**Hand-over after the visit to a packaging-machine builder**

They need a solenoid-operated 3/2 spool valve for compressed air, normally closed, to fill and vent single-acting clamp cylinders. Today's valves starve the cylinders and are awkward to work by hand during setting. They expect to take 20,000 a year.

**What it must do**
- Work on an air main that swings between 2.5 and 10 bar, filtered to 40 microns. There is one air line at each valve and no separate control air.
- Pass air as freely as a 7 mm bore, both filling and venting.
- Vent the cylinder if either current or air fails.
- Run from a 12 V DC output that gives 5 W at most.
- Shift by hand without current, at full pressure, with no more than 40 N, and stay shifted while the setter uses both hands. A hard thumb of 100 N must do no harm.
- Last three million switchings.

**What it must fit**
- G1/4 ports to ISO 228, for studs up to 12 mm long: supply and silencer from below, cylinder from above.
- Two M5 panel bolts side by side, 48 mm apart, put in from the front.
- A 7 mm round cable. A dead valve must be swapped without rewiring.
- At most 180 mm long, 95 mm high and 36 mm off the panel, cable entry included, pipes not. At most 550 g, as some valves ride on moving arms.

**Where it lives**
A dry but dusty hall, -5 to +60 °C. Fitters lean on the outer end of the solenoid: allow 100 N sideways.

**Money and means**
Works cost should stay below 24 euros, with electrical parts. We are an ordinary pneumatics firm. In house or nearby we can get die casting, stamping, turning, grinding, milling, rubber and plastics moulding, forging, sintering, spring coiling, welding, plating and anodising, besides the usual catalogue suppliers.

## Design

**What the air main and the panel demand**

A 7 mm bore is 38.5 mm², so no section on either main path may be smaller. Two load cases rule the drive. At 2.5 bar the valve must still shift. At 10 bar, where the seals drag most, it must still return. Failure of current or air must leave the cylinder vented.

**Moving the spool on 5 watts**

1. **Air moves the spool; the coil only steers that air.** Spring and drag together come to about 114 N over a 6 mm stroke. A 5 W magnet gives a few newtons over less than a millimetre. So a plunger lifts 0.8 mm off a 1 mm seat and lets supply air onto a piston. Drillings bring this air from port 1, as there is no control line. The coil is a bought 12 V, 4 W type, 22 mm wide, for a 9 mm tube.

2. **A spring returns it.** An air cushion would drag less on the pilot at low pressure, but it dies with the air. I estimate seal drag at 32 N at 10 bar, but after a long rest there the seals may need 50 to 65 N to break away, and a clamp that stays shut could hold a hand. A spring of 1.4 mm wire gives 63 N at full stroke, which is too little. This one has 1.5 mm wire and gives 60 N at rest and 82 N at full stroke, 1.26 times the highest breakaway. It works down to 17 mm and is solid at 15 mm.

3. **The piston is wider than the spool.** At 2.5 bar the end of a 19 mm spool gives 284 mm² × 0.25 = 71 N. Spring and drag need 82 + 24 = 106 N, so that fails. A separate 26 mm piston gives 133 N, a factor of only 1.25. One of 28.5 mm gives 638 × 0.25 = 159 N, a factor of 1.5. With 1.8 mm walls its cylinder is 32.1 mm across, so the body is 34 mm wide, within the depth allowed off the panel.

**Passing the air without losing the seals**

4. **Rubber rings seal the spool.** A lapped metal spool needs a fit of a few micrometres, which the cost aim won't bear. Here 18.9 mm lands run in a 19 mm bore, and four nitrile rings do the sealing at 8% squeeze. All lands have one diameter, so supply pressure doesn't push the spool.

5. **Ramps bring the rings back.** Two rings leave and enter the bore at the outlet recess. Its edges slope at 30 degrees and rise 1.5 mm, less than the 2.15 mm depth of the ring grooves, so a lifted ring is led back. Both rings touch for about 0.9 mm of travel, so supply doesn't blow straight to exhaust.

6. **Each section is wider than the bore.** The open ring gap is 0.94 mm wide: π × 19.7 × 0.94 = 58 mm², the same at both ends of travel. The outlet port's window has 9.8 × 4.8 = 47 mm². The narrowest place lies just beyond it, where the air spreads round the spool: about 43 mm².

**Keeping within 95 mm and 550 g**

7. **The coil lies in line with the spool.** Stood on the 57 mm high valve, coil and nut would reach 57 + 30.5 + 11 = 98.5 mm. In line the valve is longer, which the 180 mm allows.

8. **The body is aluminium 6061-T6.** It holds about 90 cm³ of metal: 244 g in aluminium, 770 g in brass. It is sawn from extruded bar, since pores in a casting could open into the bore and ducts.

9. **The covers are moulded in PA6-GF30.** Machined aluminium covers would need many more cuts for cylinder, ribs and pockets, and cost decides. At 10 bar the piston loads each cover with 638 N, or 160 N on each M4 screw.

**A pilot that stays shut and breathes in dust**

10. **The seat is small and the spring is tested.** The seat's crown is 1.2 mm across, so 10 bar lifts the pad with about 1.2 N. The plunger spring passes inspection at 2.0 to 2.4 N. A 1 mm orifice is far wider than 40 micron dirt. A second, sprung pad shuts the vent after 0.3 mm of lift.

11. **Each room has its own way out.** The pilot vents through the fixed core and past the coil nut. The room behind the piston breathes through a sintered filter, and the spring chamber into the exhaust port.

12. **The guide tube is stainless 304, with a 0.75 mm wall.** It is non-magnetic, so the field passes to the plunger. With 100 N at the nut's outer face, 44 mm from the collar, bending is 100 × 44 / 37 = 119 MPa. Core and plunger are soft-magnetic 430.

**A button for a thumb**

13. **The button lifts the plunger, not the spool.** Pushing the spool would take some 114 N. A pin with a 3 mm shank slides in front of the plunger's flange and lifts it 0.65 mm. Air on the pin's O-ring takes 18.9 N and its spring 10 N. With drag I estimate 34 N. A quarter turn latches the pin under a steel plate, which also stops its stroke.

**Making**

- Body: sawn, bored in one chucking, milled, drilled, anodised.
- Spool: turned, anodised for wear.
- Covers and coil nut: injection moulded; the pilot cover is then drilled and reamed. A brass insert carries the nut's thread.
- Piston: moulded in acetal, with its seal groove turned afterwards so that no seam lies under the seal.
- Override pin, tube, core, plunger: turned; pin and plunger also milled. Tube and core are laser-welded.
- Cover plate and locking plate: stamped.
- Seals: moulded in nitrile; the two plunger pads in FKM, as they work beside the warm coil.
- Springs: coiled. Filter: pressed and sintered.
- Bought: coil, cable socket with Pg9 gland, O-rings, balls, screws, wave washer.

**Assembly**

1. Press the balls into the body. Fit four rings to the spool, grease it and slide it in.
2. Stake balls and filter into the pilot cover. Add piston, override spring, pin, locking plate and feed O-ring.
3. Screw this cover on; the piston now stops the spool.
4. Add the return spring, then the spring cover with its seal.
5. Put the plunger into the welded tube, seat the tube on its O-ring and screw on the cover plate.
6. Add coil, washer, nut and socket. Test at 2.5 and 10 bar.

**Check against the brief**

- 7 mm bore: not shown. Each section passes, 43 mm² against 38.5, but in series with the 58 mm² ring gap it acts like some 35. Widen the outlet recess, then work out and test the flow before release.
- 2.5 to 10 bar: shifting has a factor of 1.5 on spring and estimated drag together; to be tested.
- Vents on failure: by layout yes; after a long rest by sum, with 82 N of spring against an estimated breakaway of 65 N at most. That breakaway is to be tested at 10 bar, and the valve must not be released before.
- 12 V, 5 W: met, 4 W, and 4.4 W at -5 °C. The hot coil's pull against the plunger spring is to be measured.
- Ports and bolts: met; the thread is 13.4 mm deep.
- Cable: met; the Pg9 gland takes up to 8 mm and the socket unplugs. On moving arms it needs a fixing screw, which isn't in the model yet.
- Size: met, 159.4 × 83 mm of 180 × 95, and 34 mm of 36 off the panel. Mass: met, 495 g of 550.
- Override: 34 N by estimate, to be tested; the latch holds it. At 100 N the pin's ledge bears 29 MPa and the plate bends at 140 MPa at most, which both stand against the steels' 190 MPa; the nylon slot that holds the plate is to be tested.
- 100 N on the solenoid: the tube holds, at 119 of 190 MPa; the weld and the M3 threads in nylon are to be tested.
- Temperature, dust, three million switchings: to be tested. First work out the return spring's fatigue, between 620 and 850 MPa.
- 24 euros: not costed; that must be done for 20,000 a year before release. Moulded covers, sealed spool and bought coil serve it.

Weak spots, which stay open:
- The hold of the switching rings at 10 bar needs a life test.
- The balls grip the nylon lightly and rely on staking; test them for leaks after a damp, warm soak.
- The latch has no detent. Shake it as on a moving arm; if it turns back, its ledge needs a notch.
- The pilot cover's screws are hidden under the cover plate, and all M4 heads bear on nylon without washers. Work out what clamping creep leaves at 60 °C against the 160 N; if too little, add washers on wider seats.

design.py (build123d, millimetres) builds the pieces and their assembly, and ends with product, the parts list, where each made piece names the folder of its shop programs. Its other words: bodies: what moves as one, the first standing still; joins: how the copies of a body hold; joints: a tree, each at 0 in the pose drawn; after: joints that move first; holds_by: the pair that keeps a setting, or hand, or load; stops: copies that meet at the end of a range; followers: pushed along until they touch; springs: their two ends; order: each copy with the way it comes from, and how far; show: about six seconds of the product at work; stands: false if it is held, hung or bolted down; mounted: what a wall, door or bench holds; yearly: how many are made in a year; spec: the ratings, loads, sizes and flows of such a product; turn: leaves its place by turning. Part 1 of 2:

FILE: design.py
"""3/2 solenoid valve G1/4, normally closed: internal air pilot, spring return, push-and-turn override.

Pieces on the spool's axis are drawn with z along that axis and y up.
"""
from math import asin, atan2, copysign, degrees, hypot, pi, radians, sqrt, tan

from build123d import *


# Body
BODY_L, BODY_W, BODY_H, BODY_R = 64, 34, 57, 1.5
AXIS_H, MID = BODY_H / 2, BODY_L / 2
BORE_D, GALLERY_D = 19, 25
SLOPE, BORE_LEAD = tan(radians(30)), 0.7  # of the edges that the seals cross
RAMP_L = 2.6  # the outlet's long ramps roof the switching seals as these leave and enter the bore
GALLERIES = [(15, 22.5, BORE_LEAD), (27, 37, RAMP_L), (41.5, 49, BORE_LEAD)]  # supply, outlet, exhaust: from, to, ramp
PORT_PITCH, PORT_DEPTH = 23, 17  # each port opens into its gallery only, above the ramps
SUPPLY_Z, EXHAUST_Z = MID - PORT_PITCH / 2, MID + PORT_PITCH / 2
PORTS = [(1, MID), (-1, SUPPLY_Z), (-1, EXHAUST_Z)]  # on top or underneath, and where
PORT_D, PORT_LEAD, PORT_DRILL, PORT_THREAD = 13.157, 25.4 / 19, 11.8, 14.9  # G1/4 to ISO 228, deep enough for a 12 mm stud
SPOT_D, SPOT_DEPTH, PORT_MOUTH = 21.5, 1.5, 14.5
MOUNT_D, MOUNT_CBORE, MOUNT_DEPTH, MOUNT_Y, MOUNT_PITCH = 5.3, 10, 9, 13.5, 48  # for M5 bolts, ISO 273 fine
MOUNTS = [MID - MOUNT_PITCH / 2, MID + MOUNT_PITCH / 2]
SCREWS = [(x, y) for x in (-10, 10) for y in (-22.5, 22.5)]  # M4
M4_CLEAR, M4_MOUTH, M4_DRILL, M4_THREAD, M4_DEPTH = 4.3, 4.6, 3.3, 10, 13  # ISO 273 fine, so that the screws place the covers
# A duct from each end meets a cross drilling: the pilot draws on the supply, the spring chamber breathes into the exhaust
BODY_BALL, DUCT_D, DUCT_Y = 2, 1.85, -10.7
DUCT_X, FEED_X, FEED_Y, CROSS_DEPTH = 11, 13.6, -11.7, 12.5
ENDS = [(-1, 0, SUPPLY_Z, (FEED_X, FEED_Y)), (1, BODY_L, EXHAUST_Z, (DUCT_X, DUCT_Y))]  # side, end face, port, duct
DUCT_DEPTH = SUPPLY_Z + DUCT_D / 2

# Spool
STROKE = 6
SPOOL_L, LAND_D, NECK_D, LAND_CHAMFER = BODY_L - STROKE, BORE_D - 0.1, 12, 0.4
LANDS = [(0, 7), (22.4, 35.6), (51, SPOOL_L)]
SPOOL_SEALS = [5, 24, 34, 53]
SEAL_GROOVE_D, SEAL_GROOVE_W = 14.6, 1.4
SEAL_BORE, SEAL_H, SEAL_FOOT, SEAL_CROWN = 14.2, 2.4, 1.5, 0.8  # squeezed 8% in the bore
SPRING_SEAT_D, SPRING_SEAT_DEPTH = 13.5, 3

# O-rings: bore and cord
FEED_RING, PIN_RING, TUBE_RING = (1.4, 1.4), (2.4, 1.4), (10.5, 1.5)

# Both covers
COVER_W, COVER_H, COVER_R = 33.4, 56.4, 3
DRAFT = 0.5  # the sides lean in from the body
WALL, RIB, CORNER, ROOT, CORE_DRAFT = 1.8, 1.4, 0.7, 0.45, 0.7

# Spring cover
CAP_W, CAP_L = 31.4, 16  # narrower than the pilot cover, as it holds no cylinder
CAP_FLOOR, CAP_SEAT, CAP_CBORE, CUP_D = CAP_L - 2, 4, 7.6, 13.5
DIAMOND_R, DIAMOND_TIP, DIAMOND_LIP = 11.3, 1.1, 0.9
GASKET_GROOVE_W, GASKET_GROOVE_H, GASKET_W, GASKET_H = 1.8, 1.4, 1.1, 1.75

# Pilot cover and its plate; z counts from the body's end
PILOT_L = 30.5
PLATE_T, PLATE_PLAY = 2.5, 0.4  # the play of a stamped plate in its moulded seat
PLATE_W, PLATE_H, PLATE_R, PLATE_Z = 30.8, 53.8, 1.9, PILOT_L - PLATE_T
PLATE_SCREWS = [(x, y) for x in (-8.5, 8.5) for y in (-16, 16)]
M3_CLEAR, M3_SINK, M3_HEAD, M3_HEAD_RIM, M3_LENGTH = 3.5, 6.8, 6, 0.2, 10  # DIN 7991
PLINTH_W, PLINTH_TOP, PLINTH_Z, PLINTH_R = 10.5, 28.8, 20.2, (0.5, 2.3)  # the square pad under the button
MARK_R, MARK_W, MARK_DEPTH, MARK_ARC, TICKS = 4.6, 0.5, 0.2, (20, 72), [(0, 1.4), (90, 0.8)]  # on the pad: the latch's quarter turn
FILTER_MOUTH, FILTER_Z = 6.5, 6.6
M3_BOSS, M3_DRILL, M3_THREAD, M3_DEPTH, PLATE_HOLE = 6.2, 2.5, 9, 11, 9.6
HEAD_ROOM = 7.6  # round the head of an M4 screw
CYLINDER_D, CYLINDER_L, WEB_Z, RIB_Z = 28.5, 12, 14, 22
CYLINDER_MOUTH, CYLINDER_LEAD = 29.7, 1.6  # a 20 degree lead-in, wider than the seal's lip
FILTER_D, FILTER_SEAT, FILTER_T, FILTER_Y, FILTER_FLOOR = 7.3, 7.5, 1.5, 26, 1.5
BREATHER_W, BREATHER_H = 4, 0.5
FEED_BOSS, FEED_RING_D, FEED_RING_DEPTH, PIP_D, PIP_AT = 6.5, 4.5, 1.1, 1, 2.5  # three pips centre the O-ring and keep it in
FEED_D, FEED_Z, FEED_RIB, FEED_TOP = 2.2, 15.5, 5.4, 18.1
COVER_BALL, COVER_BALL_HOLE, BALL_LEAD, BALL_BOSS, BALL_BOSS_L = 3, 2.97, 3.8, 7, 3.6  # reamed H7 and countersunk: 1% strain, which the nylon springs back from
STAKE_D, STAKE_DEPTH, STAKE_MOUTH, STAKE_T = 4, 0.6, 2, 0.7  # the hot punch's print, and the lip that it forms on a ball
BALL_AT = STAKE_DEPTH + STAKE_T + sqrt(COVER_BALL**2 - STAKE_MOUTH**2) / 2
BALL_SEAT = BALL_AT + sqrt(COVER_BALL**2 - FEED_D**2) / 2
CHAMBER_D, TUBE_BOSS_D = 11, 17.6
SEAT_D, SEAT_LAND, SEAT_CROWN, SEAT_FOOT = 1, 1.35, 0.1, 4  # the pilot seat: its crown is 1.2 across, where 10 bar lifts the pad with 1.2 N
TRANSFER_D, TRANSFER_Y = 1.5, 4  # from the plunger chamber to the piston
# Two drillings, each shut by a ball, lead from the feed to the seat: start, way, depth
FEED_DRILLINGS = [((-COVER_W / 2, FEED_Y, FEED_Z), (1, 0, 0), COVER_W / 2 + FEED_X), ((0, -COVER_H / 2, FEED_Z), (0, 1, 0), (COVER_H + SEAT_D) / 2)]

# Piston and its lip seal
PISTON_D, PISTON_T, PISTON_BOSS_D = CYLINDER_D - 0.3, 5.7, 18
FACE_SLOT_W, FACE_SLOT_DEPTH = 2, 0.4
LIP_GROOVE_D, LIP_GROOVE_Z, LIP_GROOVE_W, LIP_GROOVE_R = CYLINDER_D - 6, 1.2, 3, 0.4  # turned after moulding, so that no seam runs under the seal
LIP_GRIP, LIP_H, LIP_T, LIP_FLARE = 0.3, 2.7, 0.9, 0.8

# Override; heights count from the spool's axis
PIN_Z, PIN_TOP, HEAD_D = 19.5, 32.3, 7
SLOT_ANGLE, SLOT_W, SLOT_L, SLOT_DEPTH = 38, 1.5, 5, 1
SIDE_SLOT_TOP, SIDE_SLOT_AT = 31, 2.7
HEAD_MARK_R, HEAD_MARK_ARC = 2.8, 110
HEAD_H, PUSH = 5, 2.5
PIN_D, PIN_BORE, PIN_BORE_TOP, PIN_BORE_L, PIN_WELL = 4.8, 4.9, 19.6, 5.6, 4.5  # no draft where the O-ring runs
PIN_RELIEF, PIN_LEAD = 5.6, 1  # above it the O-ring passes clear of the locking plate's slot, into a 20 degree cone
TIP_D, TIP_GUIDE, TIP_END, TIP_Y, CONE_H = 3, 3.2, 0.6, 4.3, 2
PIN_FLOOR, PIN_SHOULDER, PIN_GROOVE_Y, PIN_GROOVE_W, PIN_GROOVE_D = 7.5, 16, 16.8, 1.8, 2.5
PIN_COLLAR, PIN_CHAMFER = 4.2, 0.15  # the O-ring goes on over this collar, from a fitting cone
LOCK_Y, LOCK_T, LOCK_W, LOCK_R, NOTCH_AT, LATCH_H = 21, 1, 7, 0.6, 1, 1.2
LOCK_AT = NOTCH_AT + 0.2
LOCK_L = PLATE_Z - PIN_Z - LOCK_AT - 0.3

# Guide tube, core and plunger; z counts from the body's end
LIFT, HAND_LIFT, VENT_GAP = 0.8, 0.65, 0.3  # the plunger's stroke by coil and by override; a sprung pad shuts the vent before either
TUBE_D, TUBE_BORE, TUBE_START, TUBE_END = 9, 7.5, 23.5, 50
COLLAR_D, COLLAR_Z, TUBE_RING_D, TUBE_RING_Z = 14.4, 26.5, 13.2, 24.5
SPIGOT_D, SPRING_POCKET_D = CHAMBER_D - 0.2, 9.2
PLUNGER_D, PLUNGER_L, FLANGE_D, FLANGE_T = TUBE_BORE - 0.1, 24, 9.4, 1
FLUTE_W, FLUTE_DEPTH, FLUTE_START = 1.5, 1, 3
PAD_D, PAD_T, PAD_FOOT_D, PAD_FOOT_T, PAD_PLAY, PAD_TRAVEL = 2.8, 2, 3.7, 0.8, 0.2, 0.8
PAD_SINK = 0.15  # the spring presses the pad so far over the seat's crown
POCKET_D, REAR_POCKET, BLEED_D, BLEED_Z = PAD_D + PAD_PLAY, 9, 1, 18
PLUNGER_Z = PIN_Z + TIP_D / 2 - HAND_LIFT
SEAT_Z = PLUNGER_Z + PAD_SINK
CORE_Z, CORE_FIT_D = PLUNGER_Z + PLUNGER_L + LIFT, TUBE_BORE - 0.03
CORE_SHOULDER, CORE_THREAD_Z, CORE_END, RELIEF_D = 60, 61.5, 68.5, 6.8  # the end stays 2 clear of the nut's floor, for the pilot's exhaust
COIL_LEAD, WELD_V = 0.9, 0.25  # the coil slides on over a cone, and over a weld that lies in a groove
VENT_SEAT_H, VENT_LAND, VENT_D, VENT_DEPTH = LIFT - VENT_GAP, 1.4, 2.5, 20

# Coil nut
NUT_L, NUT_D, NUT_RIM_D, NUT_RIM_L = 11, 20.2, 20.6, 2
NUT_FLUTES, NUT_FLUTE_R, NUT_FLUTE_DEPTH = 12, 4, 0.7
NUT_THREAD, NUT_PITCH, INSERT_D, INSERT_L, INSERT_FIT = 8, 0.75, 10, 8, 0.08
INSERT_TIP = INSERT_D - 2 * INSERT_L * tan(radians(CORE_DRAFT))
NUT_FLOOR, NUT_HOLLOW_D, NUT_RIB, NUT_VENT, NUT_VENT_H = NUT_L - RIB, 16, 1.1, 1.4, 1.6
WASHER_BORE, WASHER_D, WASHER_T, WASHER_GAP = 8.4, 16, 0.5, 0.6  # DIN 137 M8

# Coil and cable socket
COIL_L, COIL_W, COIL_R, COIL_BOTTOM, COIL_TOP = 30.5, 22, 3, -11.2, 17.8
SOCKET_L, SOCKET_W, SOCKET_H, SOCKET_R, SOCKET_GASKET = 27.5, 20.5, 34.7, 1.8, 2
BLADES = [(-5, -5.5, 90), (-5, 5.5, 90), (7, 0, 0)]  # industrial form B, 11 mm: two poles and earth
BLADE_W, BLADE_T, BLADE_H, BLADE_GRIP, BEAD = 6.3, 0.8, 11, 0.04, 0.4
GLAND_H, GLAND_BOSS_D, GLAND_BOSS_L, GLAND_THREAD, GLAND_MOUTH = 22.2, 18.6, 13.7, 15.2, 16  # Pg9
GLAND_AF, GLAND_T, GLAND_GAP, GLAND_BORE, GLAND_NOTCH = 16.6, 4.8, 1.4, 10.8, (1.1, 3.5)
GLAND_IN, CABLE_D = 7, 8

# Springs: wire, outside diameter, active coils, free length, fitted length
RETURN_SPRING = (1.5, 13, 8, 39.5, SPRING_SEAT_DEPTH + STROKE + CAP_FLOOR)  # 60 to 82 N, against some 32 N of seal drag at 10 bar, and up to 65 N to break away after a long rest
PIN_SPRING = (0.5, 4.3, 8, 14, PIN_SHOULDER - PIN_FLOOR)
PLUNGER_SPRING = (0.55, 8.9, 3, 10, COLLAR_Z - PLUNGER_Z - FLANGE_T)  # load-tested: 2.0 to 2.4 N as fitted, against 1.2 N of air under the pad
PAD_SPRING = (0.3, 2.7, 8, 8.7, REAR_POCKET - PAD_T)

UP = (Align.CENTER, Align.CENTER, Align.MIN)
FROM_Y = (Align.CENTER, Align.MIN)


def turned(points, mode=Mode.ADD):
    """Revolves an outline of (radius, z) about z."""
    with BuildSketch(Plane.XZ) as outline:
        Polygon(*points, align=None)
    revolve(outline.sketch, Axis.Z, mode=mode)


def pocketed(sketch, mouth, floor, root=ROOT):
    """Sinks a sketch from z = mouth to z = floor, with draft and a radius at the floor."""
    for face in sketch.faces():
        core = Solid.extrude_taper(face, (0, 0, abs(floor - mouth)), CORE_DRAFT)
        if root:
            core = core.fillet(root, core.faces().sort_by(Axis.Z)[-1].edges())
        add(Pos(Z=mouth) * (core if floor > mouth else core.mirror(Plane.XY)), mode=Mode.SUBTRACT)


def stepped(point, way, *steps, mode=Mode.SUBTRACT):
    """A hole from a point along a way; each step is a diameter and its depth."""
    with Locations(Plane(point, z_dir=way)):
        for d, depth in steps:
            Cylinder(d / 2, depth, align=UP, mode=mode)


def cored(point, way, d, depth, mode=Mode.SUBTRACT):
    """A moulded hole, d across at its floor and wider at its mouth."""
    with Locations(Plane(point, z_dir=way)):
        Cone(d / 2 + depth * tan(radians(CORE_DRAFT)), d / 2, depth, align=UP, mode=mode)


def sunk(point, way, d, mode=Mode.SUBTRACT):
    """A 90 degree countersink, d across."""
    with Locations(Plane(point, z_dir=way)):
        Cone(d / 2, 0, d / 2, align=UP, mode=mode)


def round_off():
    """Rounds the corners of the pockets in a sketch, and drops what is too narrow to mould."""
    offset(amount=-CORNER)
    offset(amount=CORNER)


def bore_outline():
    """The spool bore with its three galleries, as (radius, z)"""
    r = BORE_D / 2
    points = [(r + BORE_LEAD * SLOPE, 0), (r, BORE_LEAD)]
    for a, b, ramp in GALLERIES:
        side = [(r, a), (r + ramp * SLOPE, a + ramp), (GALLERY_D / 2, a + ramp)]
        points += side + [(x, a + b - z) for x, z in reversed(side)]
    return points + [(r, BODY_L - BORE_LEAD), (r + BORE_LEAD * SLOPE, BODY_L)]


def make_body():
    with BuildPart() as body:
        with BuildSketch():
            RectangleRounded(BODY_W, BODY_H, BODY_R)
        extrude(amount=BODY_L)
        turned([(0, 0), *bore_outline(), (0, BODY_L)], Mode.SUBTRACT)
        for side, z in PORTS:
            stepped((0, side * AXIS_H, z), (0, -side, 0), (SPOT_D, SPOT_DEPTH), (PORT_D, PORT_THREAD), (PORT_DRILL, PORT_DEPTH))
            sunk((0, side * (AXIS_H - SPOT_DEPTH), z), (0, -side, 0), PORT_MOUTH)
        for z in MOUNTS:
            stepped((-BODY_W / 2, MOUNT_Y, z), (1, 0, 0), (MOUNT_CBORE, MOUNT_DEPTH), (MOUNT_D, BODY_W))
        for side, end, port, (duct_x, duct_y) in ENDS:
            for x, y in SCREWS:
                stepped((x, y, end), (0, 0, -side), (4, M4_THREAD), (M4_DRILL, M4_DEPTH))
                sunk((x, y, end), (0, 0, -side), M4_MOUTH)
            stepped((side * duct_x, duct_y, end), (0, 0, -side), (DUCT_D, DUCT_DEPTH))
            stepped((side * BODY_W / 2, DUCT_Y, port), (-side, 0, 0), (DUCT_D, CROSS_DEPTH))
    return body.part


def make_spool():
    with BuildPart() as spool:
        Cylinder(NECK_D / 2, SPOOL_L, align=UP)
        for a, b in LANDS:
            with Locations((0, 0, a)):
                Cylinder(LAND_D / 2, b - a, align=UP)
        chamfer(spool.edges().filter_by(GeomType.CIRCLE).group_by(SortBy.RADIUS)[-1], LAND_CHAMFER)
        with BuildSketch(Plane.XZ):
            with Locations(*[(SEAL_GROOVE_D / 2, z) for z in SPOOL_SEALS]):
                Rectangle(LAND_D, SEAL_GROOVE_W, align=(Align.MIN, Align.CENTER))
        revolve(axis=Axis.Z, mode=Mode.SUBTRACT)
        stepped((0, 0, SPOOL_L), (0, 0, -1), (SPRING_SEAT_D, SPRING_SEAT_DEPTH))
    return spool.part


def make_spool_seal():
    """A tall profile ring: its foot wedges in the deep groove against blowing out, and its narrow crown drags little"""
    foot, crown = (SEAL_BORE + SEAL_FOOT) / 2, SEAL_BORE / 2 + SEAL_H - SEAL_CROWN / 2
    flank = 90 - degrees(asin((SEAL_FOOT - SEAL_CROWN) / 2 / (crown - foot)))
    with BuildPart() as seal:
        with BuildSketch(Plane.XZ):
            with BuildLine():
                inner = CenterArc((foot, 0), SEAL_FOOT / 2, flank, 360 - 2 * flank)
                outer = CenterArc((crown, 0), SEAL_CROWN / 2, -flank, 2 * flank)
                Line(inner @ 1, outer @ 0)
                Line(outer @ 1, inner @ 0)
            make_face()
        revolve(axis=Axis.Z)
    return seal.part


def diamond(grow):
    """The rounded diamond round the bore and the vent; it fits either way up"""
    big, lean = DIAMOND_R + grow, (DIAMOND_R - DIAMOND_TIP) / hypot(DUCT_X, DUCT_Y)
    length, width = big / lean, big / sqrt(1 - lean**2)
    with BuildSketch() as outline:
        Polygon((length, 0), (0, width), (-length, 0), (0, -width), align=None)
        fillet(outline.vertices().filter_by(lambda v: abs(v.X) > length - 1), DIAMOND_TIP + grow)
        fillet(outline.vertices().filter_by(lambda v: abs(v.X) < 1), big)
    return outline.sketch.rotate(Axis.Z, degrees(atan2(DUCT_Y, DUCT_X)))


def diamond_ring(width):
    """A band on the middle line of the cover seal"""
    middle = DIAMOND_LIP + GASKET_GROOVE_W / 2
    with BuildSketch() as band:
        add(diamond(middle + width / 2))
        add(diamond(middle - width / 2), mode=Mode.SUBTRACT)
    return band.sketch


def cover_pockets(width, boss_d):
    """The room inside a cover's wall, less the screw bosses in its corners"""
    with BuildSketch() as room:
        Rectangle(width - 2 * WALL, COVER_H - 2 * WALL)
        with Locations(*[(x + copysign(boss_d / 2, x), y + copysign(boss_d / 2, y)) for x, y in SCREWS]):
            RectangleRounded(2 * boss_d, 2 * boss_d, boss_d / 2, mode=Mode.SUBTRACT)
    return room.sketch


def make_spring_cover():
    with BuildSketch() as pockets:
        add(cover_pockets(CAP_W, CAP_CBORE + 2 * RIB))
        add(diamond(2 * DIAMOND_LIP + GASKET_GROOVE_W), mode=Mode.SUBTRACT)
        Rectangle(RIB, COVER_H, mode=Mode.SUBTRACT)
        round_off()
    with BuildSketch() as chamber:  # round the spring's cup
        add(diamond(0))
        Circle(CUP_D / 2 + WALL, mode=Mode.SUBTRACT)
        Rectangle(RIB, COVER_H, rotation=-45, mode=Mode.SUBTRACT)
        round_off()
    with BuildPart() as cover:
        with BuildSketch():
            RectangleRounded(CAP_W, COVER_H, COVER_R)
        extrude(amount=CAP_L, taper=DRAFT)
        pocketed(pockets.sketch, 0, CAP_FLOOR)
        pocketed(chamber.sketch, 0, CAP_FLOOR)
        cored((0, 0, 0), (0, 0, 1), CUP_D, CAP_FLOOR)
        extrude(diamond_ring(GASKET_GROOVE_W), GASKET_GROOVE_H, taper=2, mode=Mode.SUBTRACT)
        for x, y in SCREWS:
            cored((x, y, CAP_L), (0, 0, -1), CAP_CBORE, CAP_L - CAP_SEAT)
            cored((x, y, 0), (0, 0, 1), M4_CLEAR, CAP_SEAT)
    return cover.part


def make_cover_seal():
    with BuildPart() as seal:
        extrude(diamond_ring(GASKET_W), GASKET_H)
    return seal.part


def top_holes(mode=Mode.SUBTRACT):
    """The override's bore and the breather, from the top of the pilot cover."""
    down = (0, -1, 0)
    head_room = PLINTH_TOP - (PIN_TOP - HEAD_H - PUSH - 0.3)
    cored((0, PLINTH_TOP, PIN_Z), down, HEAD_D + 0.3, head_room, mode)
    cored((0, PLINTH_TOP, PIN_Z), down, PIN_RELIEF, PLINTH_TOP - PIN_BORE_TOP - PIN_LEAD, mode)
    with Locations(Plane((0, PIN_BORE_TOP, PIN_Z), z_dir=(0, 1, 0))):
        Cone(PIN_BORE / 2, PIN_RELIEF / 2, PIN_LEAD, align=UP, mode=mode)
    stepped((0, PIN_BORE_TOP, PIN_Z), down, (PIN_BORE, PIN_BORE_L), mode=mode)
    cored((0, PIN_BORE_TOP, PIN_Z), down, PIN_WELL, PIN_BORE_TOP - PIN_FLOOR, mode)
    cored((0, PIN_FLOOR, PIN_Z), down, TIP_GUIDE, PIN_FLOOR - TIP_Y, mode)
    stepped((0, PLINTH_TOP, FILTER_Z), down, (FILTER_MOUTH, PLINTH_TOP - FILTER_Y), (FILTER_MOUTH / 2, PLINTH_TOP - FILTER_Y + WALL), mode=mode)

def pilot_moulding():
    """The pilot cover without its drillings and the filter's seat."""
    with BuildSketch() as pockets:
        add(cover_pockets(COVER_W, M4_CLEAR + 2 * WALL))
        Circle(CYLINDER_D / 2 + WALL, mode=Mode.SUBTRACT)
        Rectangle(COVER_W, CYLINDER_D / 2 + WALL, mode=Mode.SUBTRACT)
        with Locations((FEED_X + WALL, FEED_Y + WALL)):
            RectangleRounded(FEED_BOSS + 2 * WALL, FEED_BOSS + 2 * WALL, FEED_BOSS / 2, mode=Mode.SUBTRACT)
        with Locations((0, FILTER_Y - FILTER_FLOOR)):
            Rectangle(COVER_W, WALL * 2, align=FROM_Y, mode=Mode.SUBTRACT)
        with Locations((0, -COVER_H / 2)):
            Rectangle(RIB, COVER_H / 2, align=FROM_Y, mode=Mode.SUBTRACT)
        round_off()
    with BuildSketch() as hollow:
        RectangleRounded(COVER_W - 2 * WALL, COVER_H - 2 * WALL, COVER_R / 2)
    with BuildPart() as cover:
        with BuildSketch():
            RectangleRounded(COVER_W, COVER_H, COVER_R)
        extrude(amount=PILOT_L, taper=DRAFT)
        # Body side: cylinder, pockets, breather notch and the seat of the feed's O-ring
        pocketed(pockets.sketch, 0, CYLINDER_L)
        cored((0, 0, 0), (0, 0, 1), CYLINDER_D, CYLINDER_L)
        Cone(CYLINDER_MOUTH / 2, CYLINDER_D / 2, CYLINDER_LEAD, align=UP, mode=Mode.SUBTRACT)
        with Locations((0, CYLINDER_D / 2 + WALL / 2)):
            Box(BREATHER_W, 2 * WALL, BREATHER_H, align=UP, mode=Mode.SUBTRACT)
        with BuildSketch():
            with Locations((FEED_X, FEED_Y)):
                Circle(FEED_RING_D / 2)
                with PolarLocations(PIP_AT, 3):
                    Circle(PIP_D / 2, mode=Mode.SUBTRACT)
        extrude(amount=FEED_RING_DEPTH, mode=Mode.SUBTRACT)
        for x, y in SCREWS:
            cored((x, y, 0), (0, 0, 1), M4_CLEAR, WEB_Z)
        # Coil side: the recess of the plate, then ribs and bosses on the web
        pocketed(hollow.sketch, PLATE_Z, WEB_Z, root=0)
        with BuildSketch(Plane.XY.offset(PLATE_Z)):
            RectangleRounded(PLATE_W + PLATE_PLAY, PLATE_H + PLATE_PLAY, PLATE_R + PLATE_PLAY / 2)
        extrude(amount=PLATE_T, mode=Mode.SUBTRACT)
        across, high = COVER_W - WALL, (COVER_H - WALL) / 2
        with BuildSketch(Plane.XY.offset(WEB_Z)):
            with Locations((0, 0), *{(0, y) for x, y in PLATE_SCREWS}):
                Rectangle(across, RIB)
        extrude(amount=RIB_Z - WEB_Z, taper=DRAFT)
        with BuildSketch(Plane.XY.offset(WEB_Z)):
            Circle(TUBE_BOSS_D / 2)
            with Locations(*PLATE_SCREWS):
                Circle(M3_BOSS / 2)
            with Locations(*SCREWS):
                Circle(HEAD_ROOM / 2, mode=Mode.SUBTRACT)
        extrude(amount=PLATE_Z - WEB_Z, taper=DRAFT)
        for d, y in ((PIN_BORE, PIN_FLOOR - 1), (HEAD_D, LOCK_Y - WALL)):
            with BuildSketch(Plane.XY.offset(WEB_Z)):
                with Locations((0, y)):
                    Rectangle(d + 2 * WALL, high - y, align=FROM_Y)
            extrude(amount=PIN_Z + d / 2 + WALL - WEB_Z, taper=DRAFT)
        # Plunger chamber, with the steps for the guide tube's O-ring and collar
        turned([(0, WEB_Z), (CHAMBER_D / 2 - 0.1, WEB_Z), (CHAMBER_D / 2, TUBE_RING_Z), (TUBE_RING_D / 2, TUBE_RING_Z), (TUBE_RING_D / 2, COLLAR_Z - 0.4),
                (TUBE_RING_D / 2 + 0.25, COLLAR_Z), (COLLAR_D / 2 + 0.1, COLLAR_Z), (COLLAR_D / 2 + 0.1, PLATE_Z), (0, PLATE_Z)], Mode.SUBTRACT)
        # Ribs that carry the feed, with a boss round each ball
        with BuildSketch(Plane.XY.offset(WEB_Z)):
            with Locations((-across / 2, FEED_Y + BALL_BOSS / 2)):
                Rectangle(BALL_BOSS_L, BALL_BOSS + RIB, align=(Align.MIN, Align.MAX))
            with Locations((0, -high)):
                Rectangle(BALL_BOSS, BALL_BOSS_L, align=FROM_Y)
        extrude(amount=FEED_Z + BALL_BOSS / 2 - WEB_Z, taper=DRAFT)
        with BuildSketch(Plane.XY.offset(WEB_Z)):
            with Locations((0, FEED_Y)):
                Rectangle(across, FEED_RIB)
            with Locations((0, -high)):
                Rectangle(FEED_RIB, high, align=FROM_Y)
            Circle(FEED_RIB / 2)
        extrude(amount=FEED_TOP - WEB_Z, taper=DRAFT)
        # The pilot seat: one core pin forms its round crown and its orifice, which the feed's drilling opens from below
        turned([(0, FEED_TOP), (SEAT_FOOT / 2, FEED_TOP), (SEAT_LAND / 2, SEAT_Z), (0, SEAT_Z)])
        stepped((0, 0, SEAT_Z), (0, 0, -1), (SEAT_D, SEAT_Z - FEED_Z - FEED_D / 4))
        fillet(cover.edges().filter_by(GeomType.CIRCLE).sort_by_distance((0, 0, SEAT_Z))[:2], SEAT_CROWN)
        cored((FEED_X, FEED_Y, 0), (0, 0, 1), DUCT_D - 0.3, FEED_Z + DUCT_D / 2)
        stepped((0, TRANSFER_Y, CYLINDER_L), (0, 0, 1), (TRANSFER_D, WEB_Z - CYLINDER_L))
        for x, y in PLATE_SCREWS:
            cored((x, y, PLATE_Z), (0, 0, -1), M3_DRILL - 0.3, M3_DEPTH)
        # The pad under the button, and the slot of the locking plate
        with BuildSketch(Plane.XZ.offset(-PLINTH_TOP)) as pad:
            with Locations((0, PLINTH_Z)):
                Rectangle(PLINTH_W, PLINTH_W)
            fillet(pad.vertices().group_by(Axis.Y)[-1], PLINTH_R[1])
            fillet(pad.vertices().group_by(Axis.Y)[0], PLINTH_R[0])
        extrude(amount=WALL)
        with BuildSketch(Plane((0, PLINTH_TOP, PIN_Z), x_dir=(0, 0, 1), z_dir=(0, 1, 0))):
            SlotArc(Edge.make_circle(MARK_R, start_angle=MARK_ARC[0], end_angle=MARK_ARC[1]), MARK_W)
            for angle, length in TICKS:
                with PolarLocations(MARK_R - MARK_W, 1, angle):
                    Rectangle(length, MARK_W, align=(Align.MIN, Align.CENTER))
        extrude(amount=-MARK_DEPTH, mode=Mode.SUBTRACT)
        with Locations((0, LOCK_Y + LOCK_T / 2, PIN_Z + LOCK_AT)):
            Box(LOCK_W + PLATE_PLAY, LOCK_T + 0.2, LOCK_L, align=UP, mode=Mode.SUBTRACT)
        top_holes()
    return cover.part


def pilot_drillings():
    """The feed, drilled and reamed before its balls are staked in, and the threads of the plate's screws"""
    for start, way, depth in FEED_DRILLINGS:
        stepped(start, way, (COVER_BALL_HOLE, BALL_SEAT), (FEED_D, depth))
        sunk(start, way, BALL_LEAD)
    for x, y in PLATE_SCREWS:
        stepped((x, y, PLATE_Z), (0, 0, -1), (3, M3_THREAD), (M3_DRILL, M3_DEPTH))


def make_pilot_cover():
    with BuildPart() as cover:
        add(pilot_moulding())
        pilot_drillings()
        # The filter and the balls lie under hot-staked lips
        stepped((0, FILTER_Y, FILTER_Z), (0, 1, 0), (FILTER_SEAT, FILTER_T))
        for start, way, depth in FEED_DRILLINGS:
            stepped(Vector(start) + Vector(way) * STAKE_DEPTH, way, (COVER_BALL_HOLE, STAKE_T), mode=Mode.ADD)
            stepped(start, way, (STAKE_D, STAKE_DEPTH), (STAKE_MOUTH, BALL_SEAT))
    return cover.part


def make_piston():
    r, groove, boss = PISTON_D / 2, LIP_GROOVE_D / 2, PISTON_BOSS_D / 2
    back = LIP_GROOVE_Z + LIP_GROOVE_W
    with BuildPart() as piston:
        turned([(0, 0), (r, 0), (r, LIP_GROOVE_Z), (groove, LIP_GROOVE_Z), (groove, back), (r, back), (r, PISTON_T), (boss, PISTON_T), (boss - 0.1, CYLINDER_L), (0, CYLINDER_L)])
        fillet(piston.edges().filter_by_position(Axis.Z, PISTON_T, PISTON_T).sort_by(SortBy.RADIUS)[0], ROOT)
        fillet(piston.edges().filter_by(GeomType.CIRCLE).sort_by_distance((groove, 0, back))[0], LIP_GROOVE_R)
        with BuildSketch() as hollow:
            Circle(groove - WALL)
        pocketed(hollow.sketch, 0, PISTON_T - WALL)
        # A slot lets the pilot air reach the whole face while the piston lies on the cylinder's floor
        Box(CYLINDER_D, FACE_SLOT_W, FACE_SLOT_DEPTH, align=UP, mode=Mode.SUBTRACT)
        with BuildSketch() as cores:
            Circle(boss - WALL)
            with PolarLocations(0, 3):
                Rectangle(RIB, boss, align=FROM_Y, mode=Mode.SUBTRACT)
            round_off()
        pocketed(cores.sketch, CYLINDER_L, PISTON_T)
    return piston.part


def make_lip_seal():
    """A U-cup, open toward the pilot air at z = 0"""
    inner, root = LIP_GROOVE_D / 2 - LIP_GRIP, LIP_GROOVE_D / 2 - 0.1
    outer, heel = CYLINDER_D / 2 + LIP_GRIP, PISTON_D / 2 - 0.1
    with BuildPart() as seal:
        turned([(root, LIP_H), (root, LIP_FLARE), (inner, 0), (inner + LIP_T, 0), (root + LIP_T, LIP_FLARE), (root + LIP_T, LIP_H / 2),
                (heel - LIP_T, LIP_H / 2), (heel - LIP_T, LIP_FLARE), (outer - LIP_T, 0), (outer, 0), (heel, LIP_FLARE), (heel, LIP_H)])
    return seal.part


def make_override_pin():
    """Along z, with heights from the spool's axis; the notch faces -x."""
    r, head = PIN_D / 2, PIN_TOP - HEAD_H
    collar, groove, groove_top = PIN_COLLAR / 2, PIN_GROOVE_D / 2, PIN_GROOVE_Y + PIN_GROOVE_W
    with BuildPart() as pin:
        turned([(0, TIP_Y), (TIP_END / 2, TIP_Y), (TIP_D / 2, TIP_Y + CONE_H), (TIP_D / 2, PIN_SHOULDER),
                (collar - PIN_CHAMFER, PIN_SHOULDER), (collar, PIN_SHOULDER + PIN_CHAMFER), (collar, PIN_GROOVE_Y), (groove, PIN_GROOVE_Y),
                (groove, groove_top), (r, groove_top), (r, head), (HEAD_D / 2, head), (HEAD_D / 2, PIN_TOP), (0, PIN_TOP)])
        # The notch sets the stroke; its top runs a quarter round, and latches the pin under the locking plate
        with Locations((-NOTCH_AT, 0, LOCK_Y)):
            Box(r, PIN_D, LOCK_T + PUSH, align=(Align.MAX, Align.CENTER, Align.MIN), mode=Mode.SUBTRACT)
        with BuildSketch(Plane.XY.offset(LOCK_Y + LOCK_T + PUSH)) as latch:
            Rectangle(2 * PIN_D, 2 * PIN_D)
            with Locations((r - NOTCH_AT, r - NOTCH_AT)):
                Rectangle(PIN_D, PIN_D, mode=Mode.SUBTRACT)
            fillet(latch.vertices().sort_by_distance((0, 0))[0], NOTCH_AT)
        extrude(amount=-LATCH_H, mode=Mode.SUBTRACT)
        with Locations(Rot(Z=SLOT_ANGLE)):
            with Locations((-SIDE_SLOT_AT, 0, SIDE_SLOT_TOP)):
                Box(r, HEAD_D, LATCH_H, align=(Align.MAX, Align.CENTER, Align.MAX), mode=Mode.SUBTRACT)
        with BuildSketch(Plane.XY.offset(PIN_TOP)):
            SlotOverall(SLOT_L, SLOT_W, rotation=SLOT_ANGLE + 90)
        extrude(amount=-SLOT_DEPTH, mode=Mode.SUBTRACT)
        # An engraved arc shows that the button turns
        with BuildSketch(Plane.XZ.rotated((0, 0, SLOT_ANGLE + 180 - HEAD_MARK_ARC / 2))):
            with Locations((HEAD_MARK_R, PIN_TOP)):
                RegularPolygon(MARK_W / 2, 4)
        revolve(axis=Axis.Z, revolution_arc=HEAD_MARK_ARC, mode=Mode.SUBTRACT)
    return pin.part


def make_locking_plate():
    with BuildPart() as plate:
        with BuildSketch():
            RectangleRounded(LOCK_L, LOCK_W, LOCK_R)
        extrude(amount=LOCK_T)
    return plate.part


def make_filter():
    with BuildPart() as disc:
        Cylinder(FILTER_D / 2, FILTER_T, align=UP)
    return disc.part


def make_cover_plate():
    with BuildPart() as plate:
        with BuildSketch():
            RectangleRounded(PLATE_W, PLATE_H, PLATE_R)
            Circle(PLATE_HOLE / 2, mode=Mode.SUBTRACT)
        extrude(amount=PLATE_T)
        with Locations(*[(x, y, PLATE_T) for x, y in PLATE_SCREWS]):
            CounterSinkHole(M3_CLEAR / 2, M3_SINK / 2, counter_sink_angle=90)
    return plate.part


def make_guide_tube():
    with BuildPart() as tube:
        turned([(SPRING_POCKET_D / 2, TUBE_START), (SPIGOT_D / 2, TUBE_START), (SPIGOT_D / 2, COLLAR_Z), (COLLAR_D / 2, COLLAR_Z), (COLLAR_D / 2, PLATE_Z),
                (TUBE_D / 2, PLATE_Z), (TUBE_D / 2, TUBE_END - WELD_V), (TUBE_D / 2 - WELD_V, TUBE_END),
                (TUBE_BORE / 2, TUBE_END), (TUBE_BORE / 2, COLLAR_Z), (SPRING_POCKET_D / 2, COLLAR_Z)])
    return tube.part


def make_core():
    seat, spigot, crest, relief = CORE_Z - VENT_SEAT_H, CORE_FIT_D / 2, NUT_THREAD / 2, RELIEF_D / 2
    with BuildPart() as core:
        turned([(0, seat), (VENT_LAND / 2, seat), (VENT_LAND / 2 + VENT_SEAT_H, CORE_Z), (spigot, CORE_Z), (spigot, TUBE_END),
                (TUBE_D / 2 - WELD_V, TUBE_END), (TUBE_D / 2, TUBE_END + WELD_V), (TUBE_D / 2, CORE_SHOULDER - COIL_LEAD), (crest, CORE_SHOULDER),
                (relief, CORE_SHOULDER), (relief, CORE_THREAD_Z), (crest, CORE_THREAD_Z), (crest, CORE_END - crest + relief), (relief, CORE_END), (0, CORE_END)])
        stepped((0, 0, CORE_END), (0, 0, -1), (VENT_D, VENT_DEPTH), (SEAT_D, CORE_END - seat))
    return core.part


def make_plunger():
    with BuildPart() as plunger:
        Cylinder(PLUNGER_D / 2, PLUNGER_L, align=UP)
        Cylinder(FLANGE_D / 2, FLANGE_T, align=UP)
        # An undercut pocket in each end holds a pad by its foot; the vent's pad slides on a spring, in a room that a cross hole bleeds
        stepped((0, 0, PAD_T), (0, 0, -1), (PAD_FOOT_D, PAD_FOOT_T), (POCKET_D, PAD_T))
        stepped((0, 0, PLUNGER_L), (0, 0, -1), (POCKET_D, REAR_POCKET))
        stepped((0, 0, PLUNGER_L - PAD_T + PAD_FOOT_T), (0, 0, -1), (PAD_FOOT_D + PAD_PLAY, PAD_FOOT_T + PAD_TRAVEL))
        stepped((-PLUNGER_D / 2, 0, BLEED_Z), (1, 0, 0), (BLEED_D, PLUNGER_D))
        # Two flutes lead the air past the plunger to the vent
        for side in (-1, 1):
            with BuildSketch(Plane((side * (PLUNGER_D / 2 - FLUTE_DEPTH), 0, PLUNGER_L), x_dir=(0, 0, 1), z_dir=(side, 0, 0))):
                SlotOverall(2 * (PLUNGER_L - FLUTE_START), FLUTE_W)
            extrude(amount=FLUTE_DEPTH, mode=Mode.SUBTRACT)
    return plunger.part


def make_seat_pad():
    with BuildPart() as pad:
        Cylinder(PAD_D / 2, PAD_T, align=UP)
        Cylinder(PAD_FOOT_D / 2, PAD_FOOT_T, align=UP)
    return pad.part


def make_coil_nut():
    with BuildSketch() as grip:
        Circle(NUT_D / 2)
        with PolarLocations(NUT_D / 2 - NUT_FLUTE_DEPTH + NUT_FLUTE_R, NUT_FLUTES, 180 / NUT_FLUTES):
            Circle(NUT_FLUTE_R, mode=Mode.SUBTRACT)
    with BuildSketch() as cores:
        Circle(NUT_HOLLOW_D / 2)
        Circle(INSERT_D / 2 + RIB, mode=Mode.SUBTRACT)
        with PolarLocations(NUT_HOLLOW_D / 2, 6):
            Rectangle(NUT_THREAD, NUT_RIB, mode=Mode.SUBTRACT)
        round_off()
    with BuildPart() as nut:
        with BuildSketch():
            Circle(NUT_RIM_D / 2)
        extrude(amount=NUT_RIM_L, taper=2 * CORE_DRAFT)  # rim and grip have draft
        with BuildSketch(Plane.XY.offset(NUT_RIM_L)):
            add(grip.sketch)
        extrude(amount=NUT_L - NUT_RIM_L, taper=CORE_DRAFT)
        pocketed(cores.sketch, 0, NUT_FLOOR)
        for d, depth in ((WASHER_D + 0.6, WASHER_GAP), (INSERT_TIP - INSERT_FIT, WASHER_GAP + INSERT_L), (WASHER_BORE, NUT_FLOOR)):
            cored((0, 0, 0), (0, 0, 1), d, depth)
        # The pilot air leaves through a slit beside the insert and a notch in the rim
        with BuildSketch():
            Rectangle(NUT_VENT, NUT_HOLLOW_D / 2 - CORNER, align=(Align.CENTER, Align.MAX))
        extrude(amount=NUT_FLOOR, taper=CORE_DRAFT, mode=Mode.SUBTRACT)
        Box(NUT_VENT, NUT_D, NUT_VENT_H, align=(Align.CENTER, Align.MAX, Align.MIN), mode=Mode.SUBTRACT)
    return nut.part


def make_ring(bore, outside, length):
    with BuildPart() as ring:
        Cylinder(outside / 2, length, align=UP)
        Hole(bore / 2)
    return ring.part


def make_nut_insert():
    """Tapered like its seat, knurled and tapped through"""
    with BuildPart() as insert:
        Cone(INSERT_D / 2, INSERT_TIP / 2, INSERT_L, align=UP)
        Hole(NUT_THREAD / 2)
    return insert.part


def blades(height, mode, thickness=BLADE_T):
    with BuildSketch() as pattern:
        for x, y, angle in BLADES:
            with Locations((x, y)):
                Rectangle(thickness, BLADE_W, rotation=angle)
    extrude(pattern.sketch, height, mode=mode)


def make_coil():
    """Upright, with its top at z = 0."""
    with BuildPart() as coil:
        with BuildSketch():
            RectangleRounded(COIL_L, COIL_W, COIL_R)
        extrude(amount=COIL_BOTTOM - COIL_TOP)
        stepped((-COIL_L / 2, 0, -COIL_TOP), (1, 0, 0), (TUBE_D + 0.1, COIL_L))
        blades(BLADE_H, Mode.ADD)
    return coil.part


def make_socket_gasket():
    with BuildPart() as gasket:
        with BuildSketch():
            RectangleRounded(SOCKET_L, SOCKET_W, SOCKET_R)
        extrude(amount=SOCKET_GASKET)
        with BuildSketch(Plane.XY.offset(SOCKET_GASKET)):  # a thin bead that the socket squeezes
            RectangleRounded(SOCKET_L - WALL, SOCKET_W - WALL, SOCKET_R)
            offset(amount=-BEAD, mode=Mode.SUBTRACT)
        extrude(amount=BEAD)
        blades(SOCKET_GASKET, Mode.SUBTRACT)
    return gasket.part

def make_socket():
    with BuildPart() as socket:
        with BuildSketch():
            RectangleRounded(SOCKET_L, SOCKET_W, SOCKET_R)
        extrude(amount=SOCKET_H)
        fillet(socket.edges().group_by(Axis.Z)[-1], SOCKET_R - 0.05)
        mouth = (-SOCKET_L / 2 - GLAND_BOSS_L, 0, GLAND_H)
        stepped(mouth, (1, 0, 0), (GLAND_BOSS_D, GLAND_BOSS_L + SOCKET_R), mode=Mode.ADD)
        stepped(mouth, (1, 0, 0), (GLAND_MOUTH, 0.5), (GLAND_THREAD, GLAND_IN + 2), (CABLE_D, GLAND_BOSS_L + 2 * WALL))
        with Locations((0, 0, BLADE_H)):  # room for the wires, above the terminals
            Box(SOCKET_L - 2 * WALL, SOCKET_W - 2 * WALL, SOCKET_H - BLADE_H - WALL, align=UP, mode=Mode.SUBTRACT)
        blades(BLADE_H - SOCKET_GASKET + 0.5, Mode.SUBTRACT, BLADE_T - BLADE_GRIP)
    return socket.part


def make_gland_nut():
    with BuildPart() as nut:
        with BuildSketch():
            RegularPolygon(GLAND_AF / 2, 6, major_radius=False)
            with PolarLocations(GLAND_AF / 2, 6, 30):
                Rectangle(*GLAND_NOTCH, mode=Mode.SUBTRACT)
            Circle(GLAND_BORE / 2, mode=Mode.SUBTRACT)
        extrude(amount=GLAND_T)
        with BuildSketch():
            Circle(GLAND_THREAD / 2)
            Circle(GLAND_BORE / 2, mode=Mode.SUBTRACT)
        extrude(amount=-GLAND_GAP - GLAND_IN)
    return nut.part


def make_spring(wire, outer, coils, free, fitted):
    return make_ring(outer - 2 * wire, outer, fitted)


def make_return_spring():
    return make_spring(*RETURN_SPRING)


def make_override_spring():
    return make_spring(*PIN_SPRING)


def make_plunger_spring():
    return make_spring(*PLUNGER_SPRING)


def make_pad_spring():
    return make_spring(*PAD_SPRING)


def make_o_ring(bore, cord):
    with BuildPart() as ring:
        Torus((bore + cord) / 2, cord / 2)
    return ring.part


def make_ball(d):
    with BuildPart() as ball:
        Sphere(d / 2)
    return ball.part


def hex_socket(z, across, depth):
    with BuildSketch(Plane.XY.offset(z)) as key:
        RegularPolygon(across / 2, 6, major_radius=False, rotation=30)
    extrude(key.sketch, -depth, mode=Mode.SUBTRACT)


def make_cap_screw(length):
    """ISO 4762 M4."""
    with BuildPart() as screw:
        turned([(0, -length), (2, -length), (2, 0), (3.5, 0), (3.5, 4), (0, 4)])
        hex_socket(4, 3, 2.2)
    return screw.part


def make_plate_screw():
    """DIN 7991 M3."""
    with BuildPart() as screw:
        turned([(0, -M3_LENGTH), (1.5, -M3_LENGTH), (1.5, -1.7), (M3_HEAD / 2, -M3_HEAD_RIM), (M3_HEAD / 2, 0), (0, 0)])
        hex_socket(0, 2, 1.3)
    return screw.part


def rightward(x):
    """On the spool's axis, with z toward the spring cover."""
    return Plane((x, 0, AXIS_H), x_dir=(0, 1, 0), z_dir=(1, 0, 0)).location


def leftward(z):
    """On the spool's axis, z from the body's end toward the coil."""
    return Plane((-z, 0, AXIS_H), x_dir=(0, -1, 0), z_dir=(-1, 0, 0)).location


if __name__ == "__main__":
    spool_seal, body_ball, cover_ball = make_spool_seal(), make_ball(BODY_BALL), make_ball(COVER_BALL)
    long_screw, short_screw, plate_screw, seat_pad = make_cap_screw(20), make_cap_screw(12), make_plate_screw(), make_seat_pad()
    on_pin, on_coil = Pos(-PIN_Z, 0, AXIS_H), Pos(-PILOT_L - COIL_L / 2, 0, AXIS_H + COIL_TOP)
    assembly = Compound(children=[
        rightward(0) * make_body(),  # Body-1
        *[rightward(port) * Pos(side * (BODY_W - BODY_BALL) / 2, DUCT_Y) * body_ball for side, end, port, duct in ENDS],  # Body ball
        rightward(0) * make_spool(),  # Spool-1
        *[rightward(z) * spool_seal for z in SPOOL_SEALS],  # Spool seal
        rightward(SPOOL_L - SPRING_SEAT_DEPTH) * make_return_spring(),  # Return spring-1
        rightward(BODY_L) * make_spring_cover(),  # Spring cover-1
        rightward(BODY_L + GASKET_GROOVE_H - GASKET_H) * make_cover_seal(),  # Cover seal-1
        *[rightward(BODY_L + CAP_SEAT) * Pos(x, y) * short_screw for x, y in SCREWS],  # Spring cover screw
        leftward(0) * make_pilot_cover(),  # Pilot cover-1
        *[leftward(0) * Pos(Vector(start) + Vector(way) * BALL_AT) * cover_ball for start, way, depth in FEED_DRILLINGS],  # Cover ball
        leftward(FEED_RING_DEPTH / 2) * Pos(FEED_X, FEED_Y) * make_o_ring(*FEED_RING),  # Feed O-ring-1
        *[leftward(WEB_Z) * Pos(x, y) * long_screw for x, y in SCREWS],  # Pilot cover screw
        rightward(-CYLINDER_L) * make_piston(),  # Piston-1
        rightward(LIP_GROOVE_Z + LIP_GROOVE_W - LIP_H - CYLINDER_L) * make_lip_seal(),  # Lip seal-1
        Pos(-FILTER_Z, 0, AXIS_H + FILTER_Y) * make_filter(),  # Filter-1
        on_pin * make_override_pin(),  # Override pin-1
        on_pin * Pos(Z=PIN_GROOVE_Y + PIN_GROOVE_W / 2) * make_o_ring(*PIN_RING),  # Override O-ring-1
        on_pin * Pos(Z=PIN_FLOOR) * make_override_spring(),  # Override spring-1
        on_pin * Pos(-LOCK_AT - LOCK_L / 2, 0, LOCK_Y) * make_locking_plate(),  # Locking plate-1
        leftward(0) * make_guide_tube(),  # Guide tube-1
        leftward(0) * make_core(),  # Core-1
        leftward((TUBE_RING_Z + COLLAR_Z) / 2) * make_o_ring(*TUBE_RING),  # Tube O-ring-1
        leftward(PLUNGER_Z) * make_plunger(),  # Plunger-1
        *[place * seat_pad for place in (rightward(-PLUNGER_Z - PAD_T), leftward(PLUNGER_Z + PLUNGER_L - PAD_T))],  # Seat pad
        leftward(PLUNGER_Z + PLUNGER_L - REAR_POCKET) * make_pad_spring(),  # Pad spring-1
        leftward(PLUNGER_Z + FLANGE_T) * make_plunger_spring(),  # Plunger spring-1
        leftward(PLATE_Z) * make_cover_plate(),  # Cover plate-1
        *[leftward(PILOT_L - (M3_SINK - M3_HEAD) / 2 + M3_HEAD_RIM) * Pos(x, y) * plate_screw for x, y in PLATE_SCREWS],  # Plate screw
        on_coil * make_coil(),  # Coil-1
        leftward(PILOT_L + COIL_L) * make_ring(WASHER_BORE, WASHER_D, WASHER_T),  # Wave washer-1
        leftward(PILOT_L + COIL_L) * make_coil_nut(),  # Coil nut-1
        leftward(PILOT_L + COIL_L + WASHER_GAP) * make_nut_insert(),  # Nut insert-1
        on_coil * make_socket_gasket(),  # Socket gasket-1
        on_coil * Pos(Z=SOCKET_GASKET) * make_socket(),  # Cable socket-1
        Pos(Z=COIL_TOP + SOCKET_GASKET + GLAND_H) * leftward(PILOT_L + (COIL_L + SOCKET_L) / 2 + GLAND_BOSS_L + GLAND_GAP) * make_gland_nut(),  # Gland nut-1
    ])


def copies(name, count):
    return [f"{name}-{n + 1}" for n in range(count)]


def made(folder, material, finish, **more):
    return {"folder": folder, "material": material, "finish": finish, **more}


def o_ring(bore, cord):
    return {"bought": f"ORING {bore}x{cord}", "material": "rubber NBR"}


def thread(male, d, pitch, start, end):
    return {"male": male, "d": d, "pitch": pitch, "from": start, "to": end}


def put(names, way, travel):
    return {"put": [names] if isinstance(names, str) else names, "from": way, "travel": travel}


def on_axis(x, y=0, z=0):
    return [x, y, AXIS_H + z]


LEFT, RIGHT, ABOVE, BELOW, FRONT, BACK = [-1, 0, 0], [1, 0, 0], [0, 0, 1], [0, 0, -1], [0, -1, 0], [0, 1, 0]
BLACK, SOCKET = "#3c3d3f plastic", "cable socket, industrial form B 11 mm, 2 poles and earth, with gasket and Pg9 gland"
PORT_1, PORT_2, PORT_3 = [SUPPLY_Z, 0, 4], [MID, 0, BODY_H - 4], [EXHAUST_Z, 0, 4]
PILOT_ROOM, PILOT_VENT = on_axis(2 - CYLINDER_L), on_axis(-PILOT_L - COIL_L - NUT_VENT_H / 2, 0, 1 - NUT_RIM_D / 2)

product = {
    "name": "3/2 solenoid spool valve G1/4",
    "yearly": 20000,
    "pieces": {
        "Body": made("body", "aluminium 6061-T6", "#97989c anodised aluminium", threads=[
            thread(False, PORT_D, PORT_LEAD, [0, side * (AXIS_H - SPOT_DEPTH), z], [0, side * (AXIS_H - PORT_THREAD), z]) for side, z in PORTS]),
        "Spool": made("spool", "aluminium 6061-T6", "anodised aluminium"),
        "Spool seal": made("spool_seal", "rubber NBR", "black rubber"),
        "Return spring": made("return_spring", "stainless steel 304", "stainless steel"),
        "Spring cover": made("spring_cover", "PA6-GF30", "#85868a plastic"),
        "Cover seal": made("cover_seal", "rubber NBR", "black rubber"),
        "Pilot cover": made("pilot_cover", "PA6-GF30", "#97989c plastic", set=True),
        "Piston": made("piston", "acetal (POM)", "white plastic"),
        "Lip seal": made("lip_seal", "rubber NBR", "black rubber"),
        "Filter": made("filter", "sintered stainless steel", "stainless steel"),
        "Override pin": made("override_pin", "stainless steel 303", "stainless steel"),
        "Override spring": made("override_spring", "stainless steel 304", "stainless steel"),
        "Locking plate": made("locking_plate", "stainless steel 304", "stainless steel"),
        "Guide tube": made("guide_tube", "stainless steel 304", "stainless steel"),
        "Core": made("core", "stainless steel 430", "stainless steel", threads=[thread(True, NUT_THREAD, NUT_PITCH, [0, 0, CORE_END], [0, 0, CORE_THREAD_Z])]),
        "Plunger": made("plunger", "stainless steel 430", "stainless steel"),  # plunger and core are cut from solenoid bar, which is bought annealed soft-magnetic
        "Seat pad": made("seat_pad", "rubber FKM", "black rubber"),
        "Pad spring": made("pad_spring", "stainless steel 304", "stainless steel"),
        "Plunger spring": made("plunger_spring", "stainless steel 304", "stainless steel"),
        "Cover plate": made("cover_plate", "steel DC01", "zinc steel"),
        "Coil nut": made("coil_nut", "PA6-GF30", "#a0a1a5 plastic"),
        "Nut insert": made("nut_insert", "brass C360", "brass", threads=[thread(False, NUT_THREAD, NUT_PITCH, [0, 0, 0], [0, 0, INSERT_L])]),
        "Wave washer": {"bought": "DIN137 M8", "finish": "stainless steel"},  # keeps the nut tight as the coil warms and shakes; drawn flat
        "Body ball": {"bought": "BALL 2", "material": "stainless steel 420"},
        "Cover ball": {"bought": "BALL 3", "material": "stainless steel 420"},
        "Feed O-ring": o_ring(*FEED_RING),
        "Override O-ring": o_ring(*PIN_RING),
        "Tube O-ring": o_ring(*TUBE_RING),
        "Spring cover screw": {"bought": "ISO4762 M4x12", "finish": "zinc steel"},  # all M4 screws have a locking patch on the thread and take 0.7 Nm
        "Pilot cover screw": {"bought": "ISO4762 M4x20", "finish": "zinc steel"},
        "Plate screw": {"bought": "DIN 7991 M3x10 countersunk socket screw", "finish": "zinc steel", "material": "bolt steel 23MnB4",
                        "threads": [thread(True, 3, 0.5, [0, 0, -1.7], [0, 0, -M3_LENGTH])]},
        "Coil": {"bought": "solenoid coil 22 mm, 12 V DC 4 W, for a 9 mm tube, form B blades", "finish": BLACK, "material": "PBT-GF30", "grams": 55},  # copper, steel yoke and brass blades in the resin
        "Socket gasket": {"bought": SOCKET, "finish": BLACK, "material": "rubber NBR", "grams": 1.5},
        "Cable socket": {"bought": SOCKET, "finish": BLACK, "material": "PA6-GF30", "grams": 18},
        "Gland nut": {"bought": SOCKET, "finish": BLACK, "material": "PA6-GF30", "grams": 2},  # it squeezes the socket's grommet on the cable
    },
    "bodies": {
        "frame": ["Body-1"],
        "spool": ["Spool-1", *copies("Spool seal", 4)],
        "piston": ["Piston-1", "Lip seal-1"],
        "plunger": ["Plunger-1", "Seat pad-1"],
        "vent pad": ["Seat pad-2"],
        "override": ["Override pin-1", "Override O-ring-1"],
    },
    "joins": [
        *[[ball, "Body-1", "press"] for ball in copies("Body ball", 2)],  # hard balls sink their own airtight seats in the aluminium
        *[[ball, "Pilot cover-1", "press"] for ball in copies("Cover ball", 2)],  # down onto the step of the drilling
        *[["Pilot cover-1", part, "stake"] for part in [*copies("Cover ball", 2), "Filter-1"]],
        ["Seat pad-1", "Plunger-1", "snap"],
        ["Nut insert-1", "Coil nut-1", "press"],  # set in hot, so that the nylon fills its knurl
        ["Core-1", "Guide tube-1", "weld"],  # an airtight laser seam
        ["Cable socket-1", "Coil-1", "press"],  # plugged on: its spring contacts grip the blades
    ],
    "joints": [
        {"name": "piston", "type": "slide", "on": "frame", "moves": "piston", "at": on_axis(-CYLINDER_L), "axis": RIGHT, "range": [0, STROKE], "holds_by": "load"},
        {"name": "spool", "type": "slide", "on": "frame", "moves": "spool", "at": on_axis(MID), "axis": RIGHT, "range": [0, STROKE]},
        {"name": "plunger", "type": "slide", "on": "frame", "moves": "plunger", "at": on_axis(-PILOT_L), "axis": LEFT, "range": [0, LIFT]},
        {"name": "vent pad", "type": "slide", "on": "plunger", "moves": "vent pad", "at": on_axis(-PLUNGER_Z - PLUNGER_L), "axis": RIGHT, "range": [0, PAD_TRAVEL]},
        # Turned a quarter, the pin stays down: its spring and the pilot air press its latch against the locking plate
        {"name": "override", "type": "turn-slide", "on": "frame", "moves": "override", "at": on_axis(-PIN_Z, 0, LOCK_Y), "axis": BELOW,
         "range": {"slide": [0, PUSH], "turn": [0, 90]}, "after": {"override.slide": PUSH}, "holds_by": ["Override pin-1", "Locking plate-1"]},
    ],
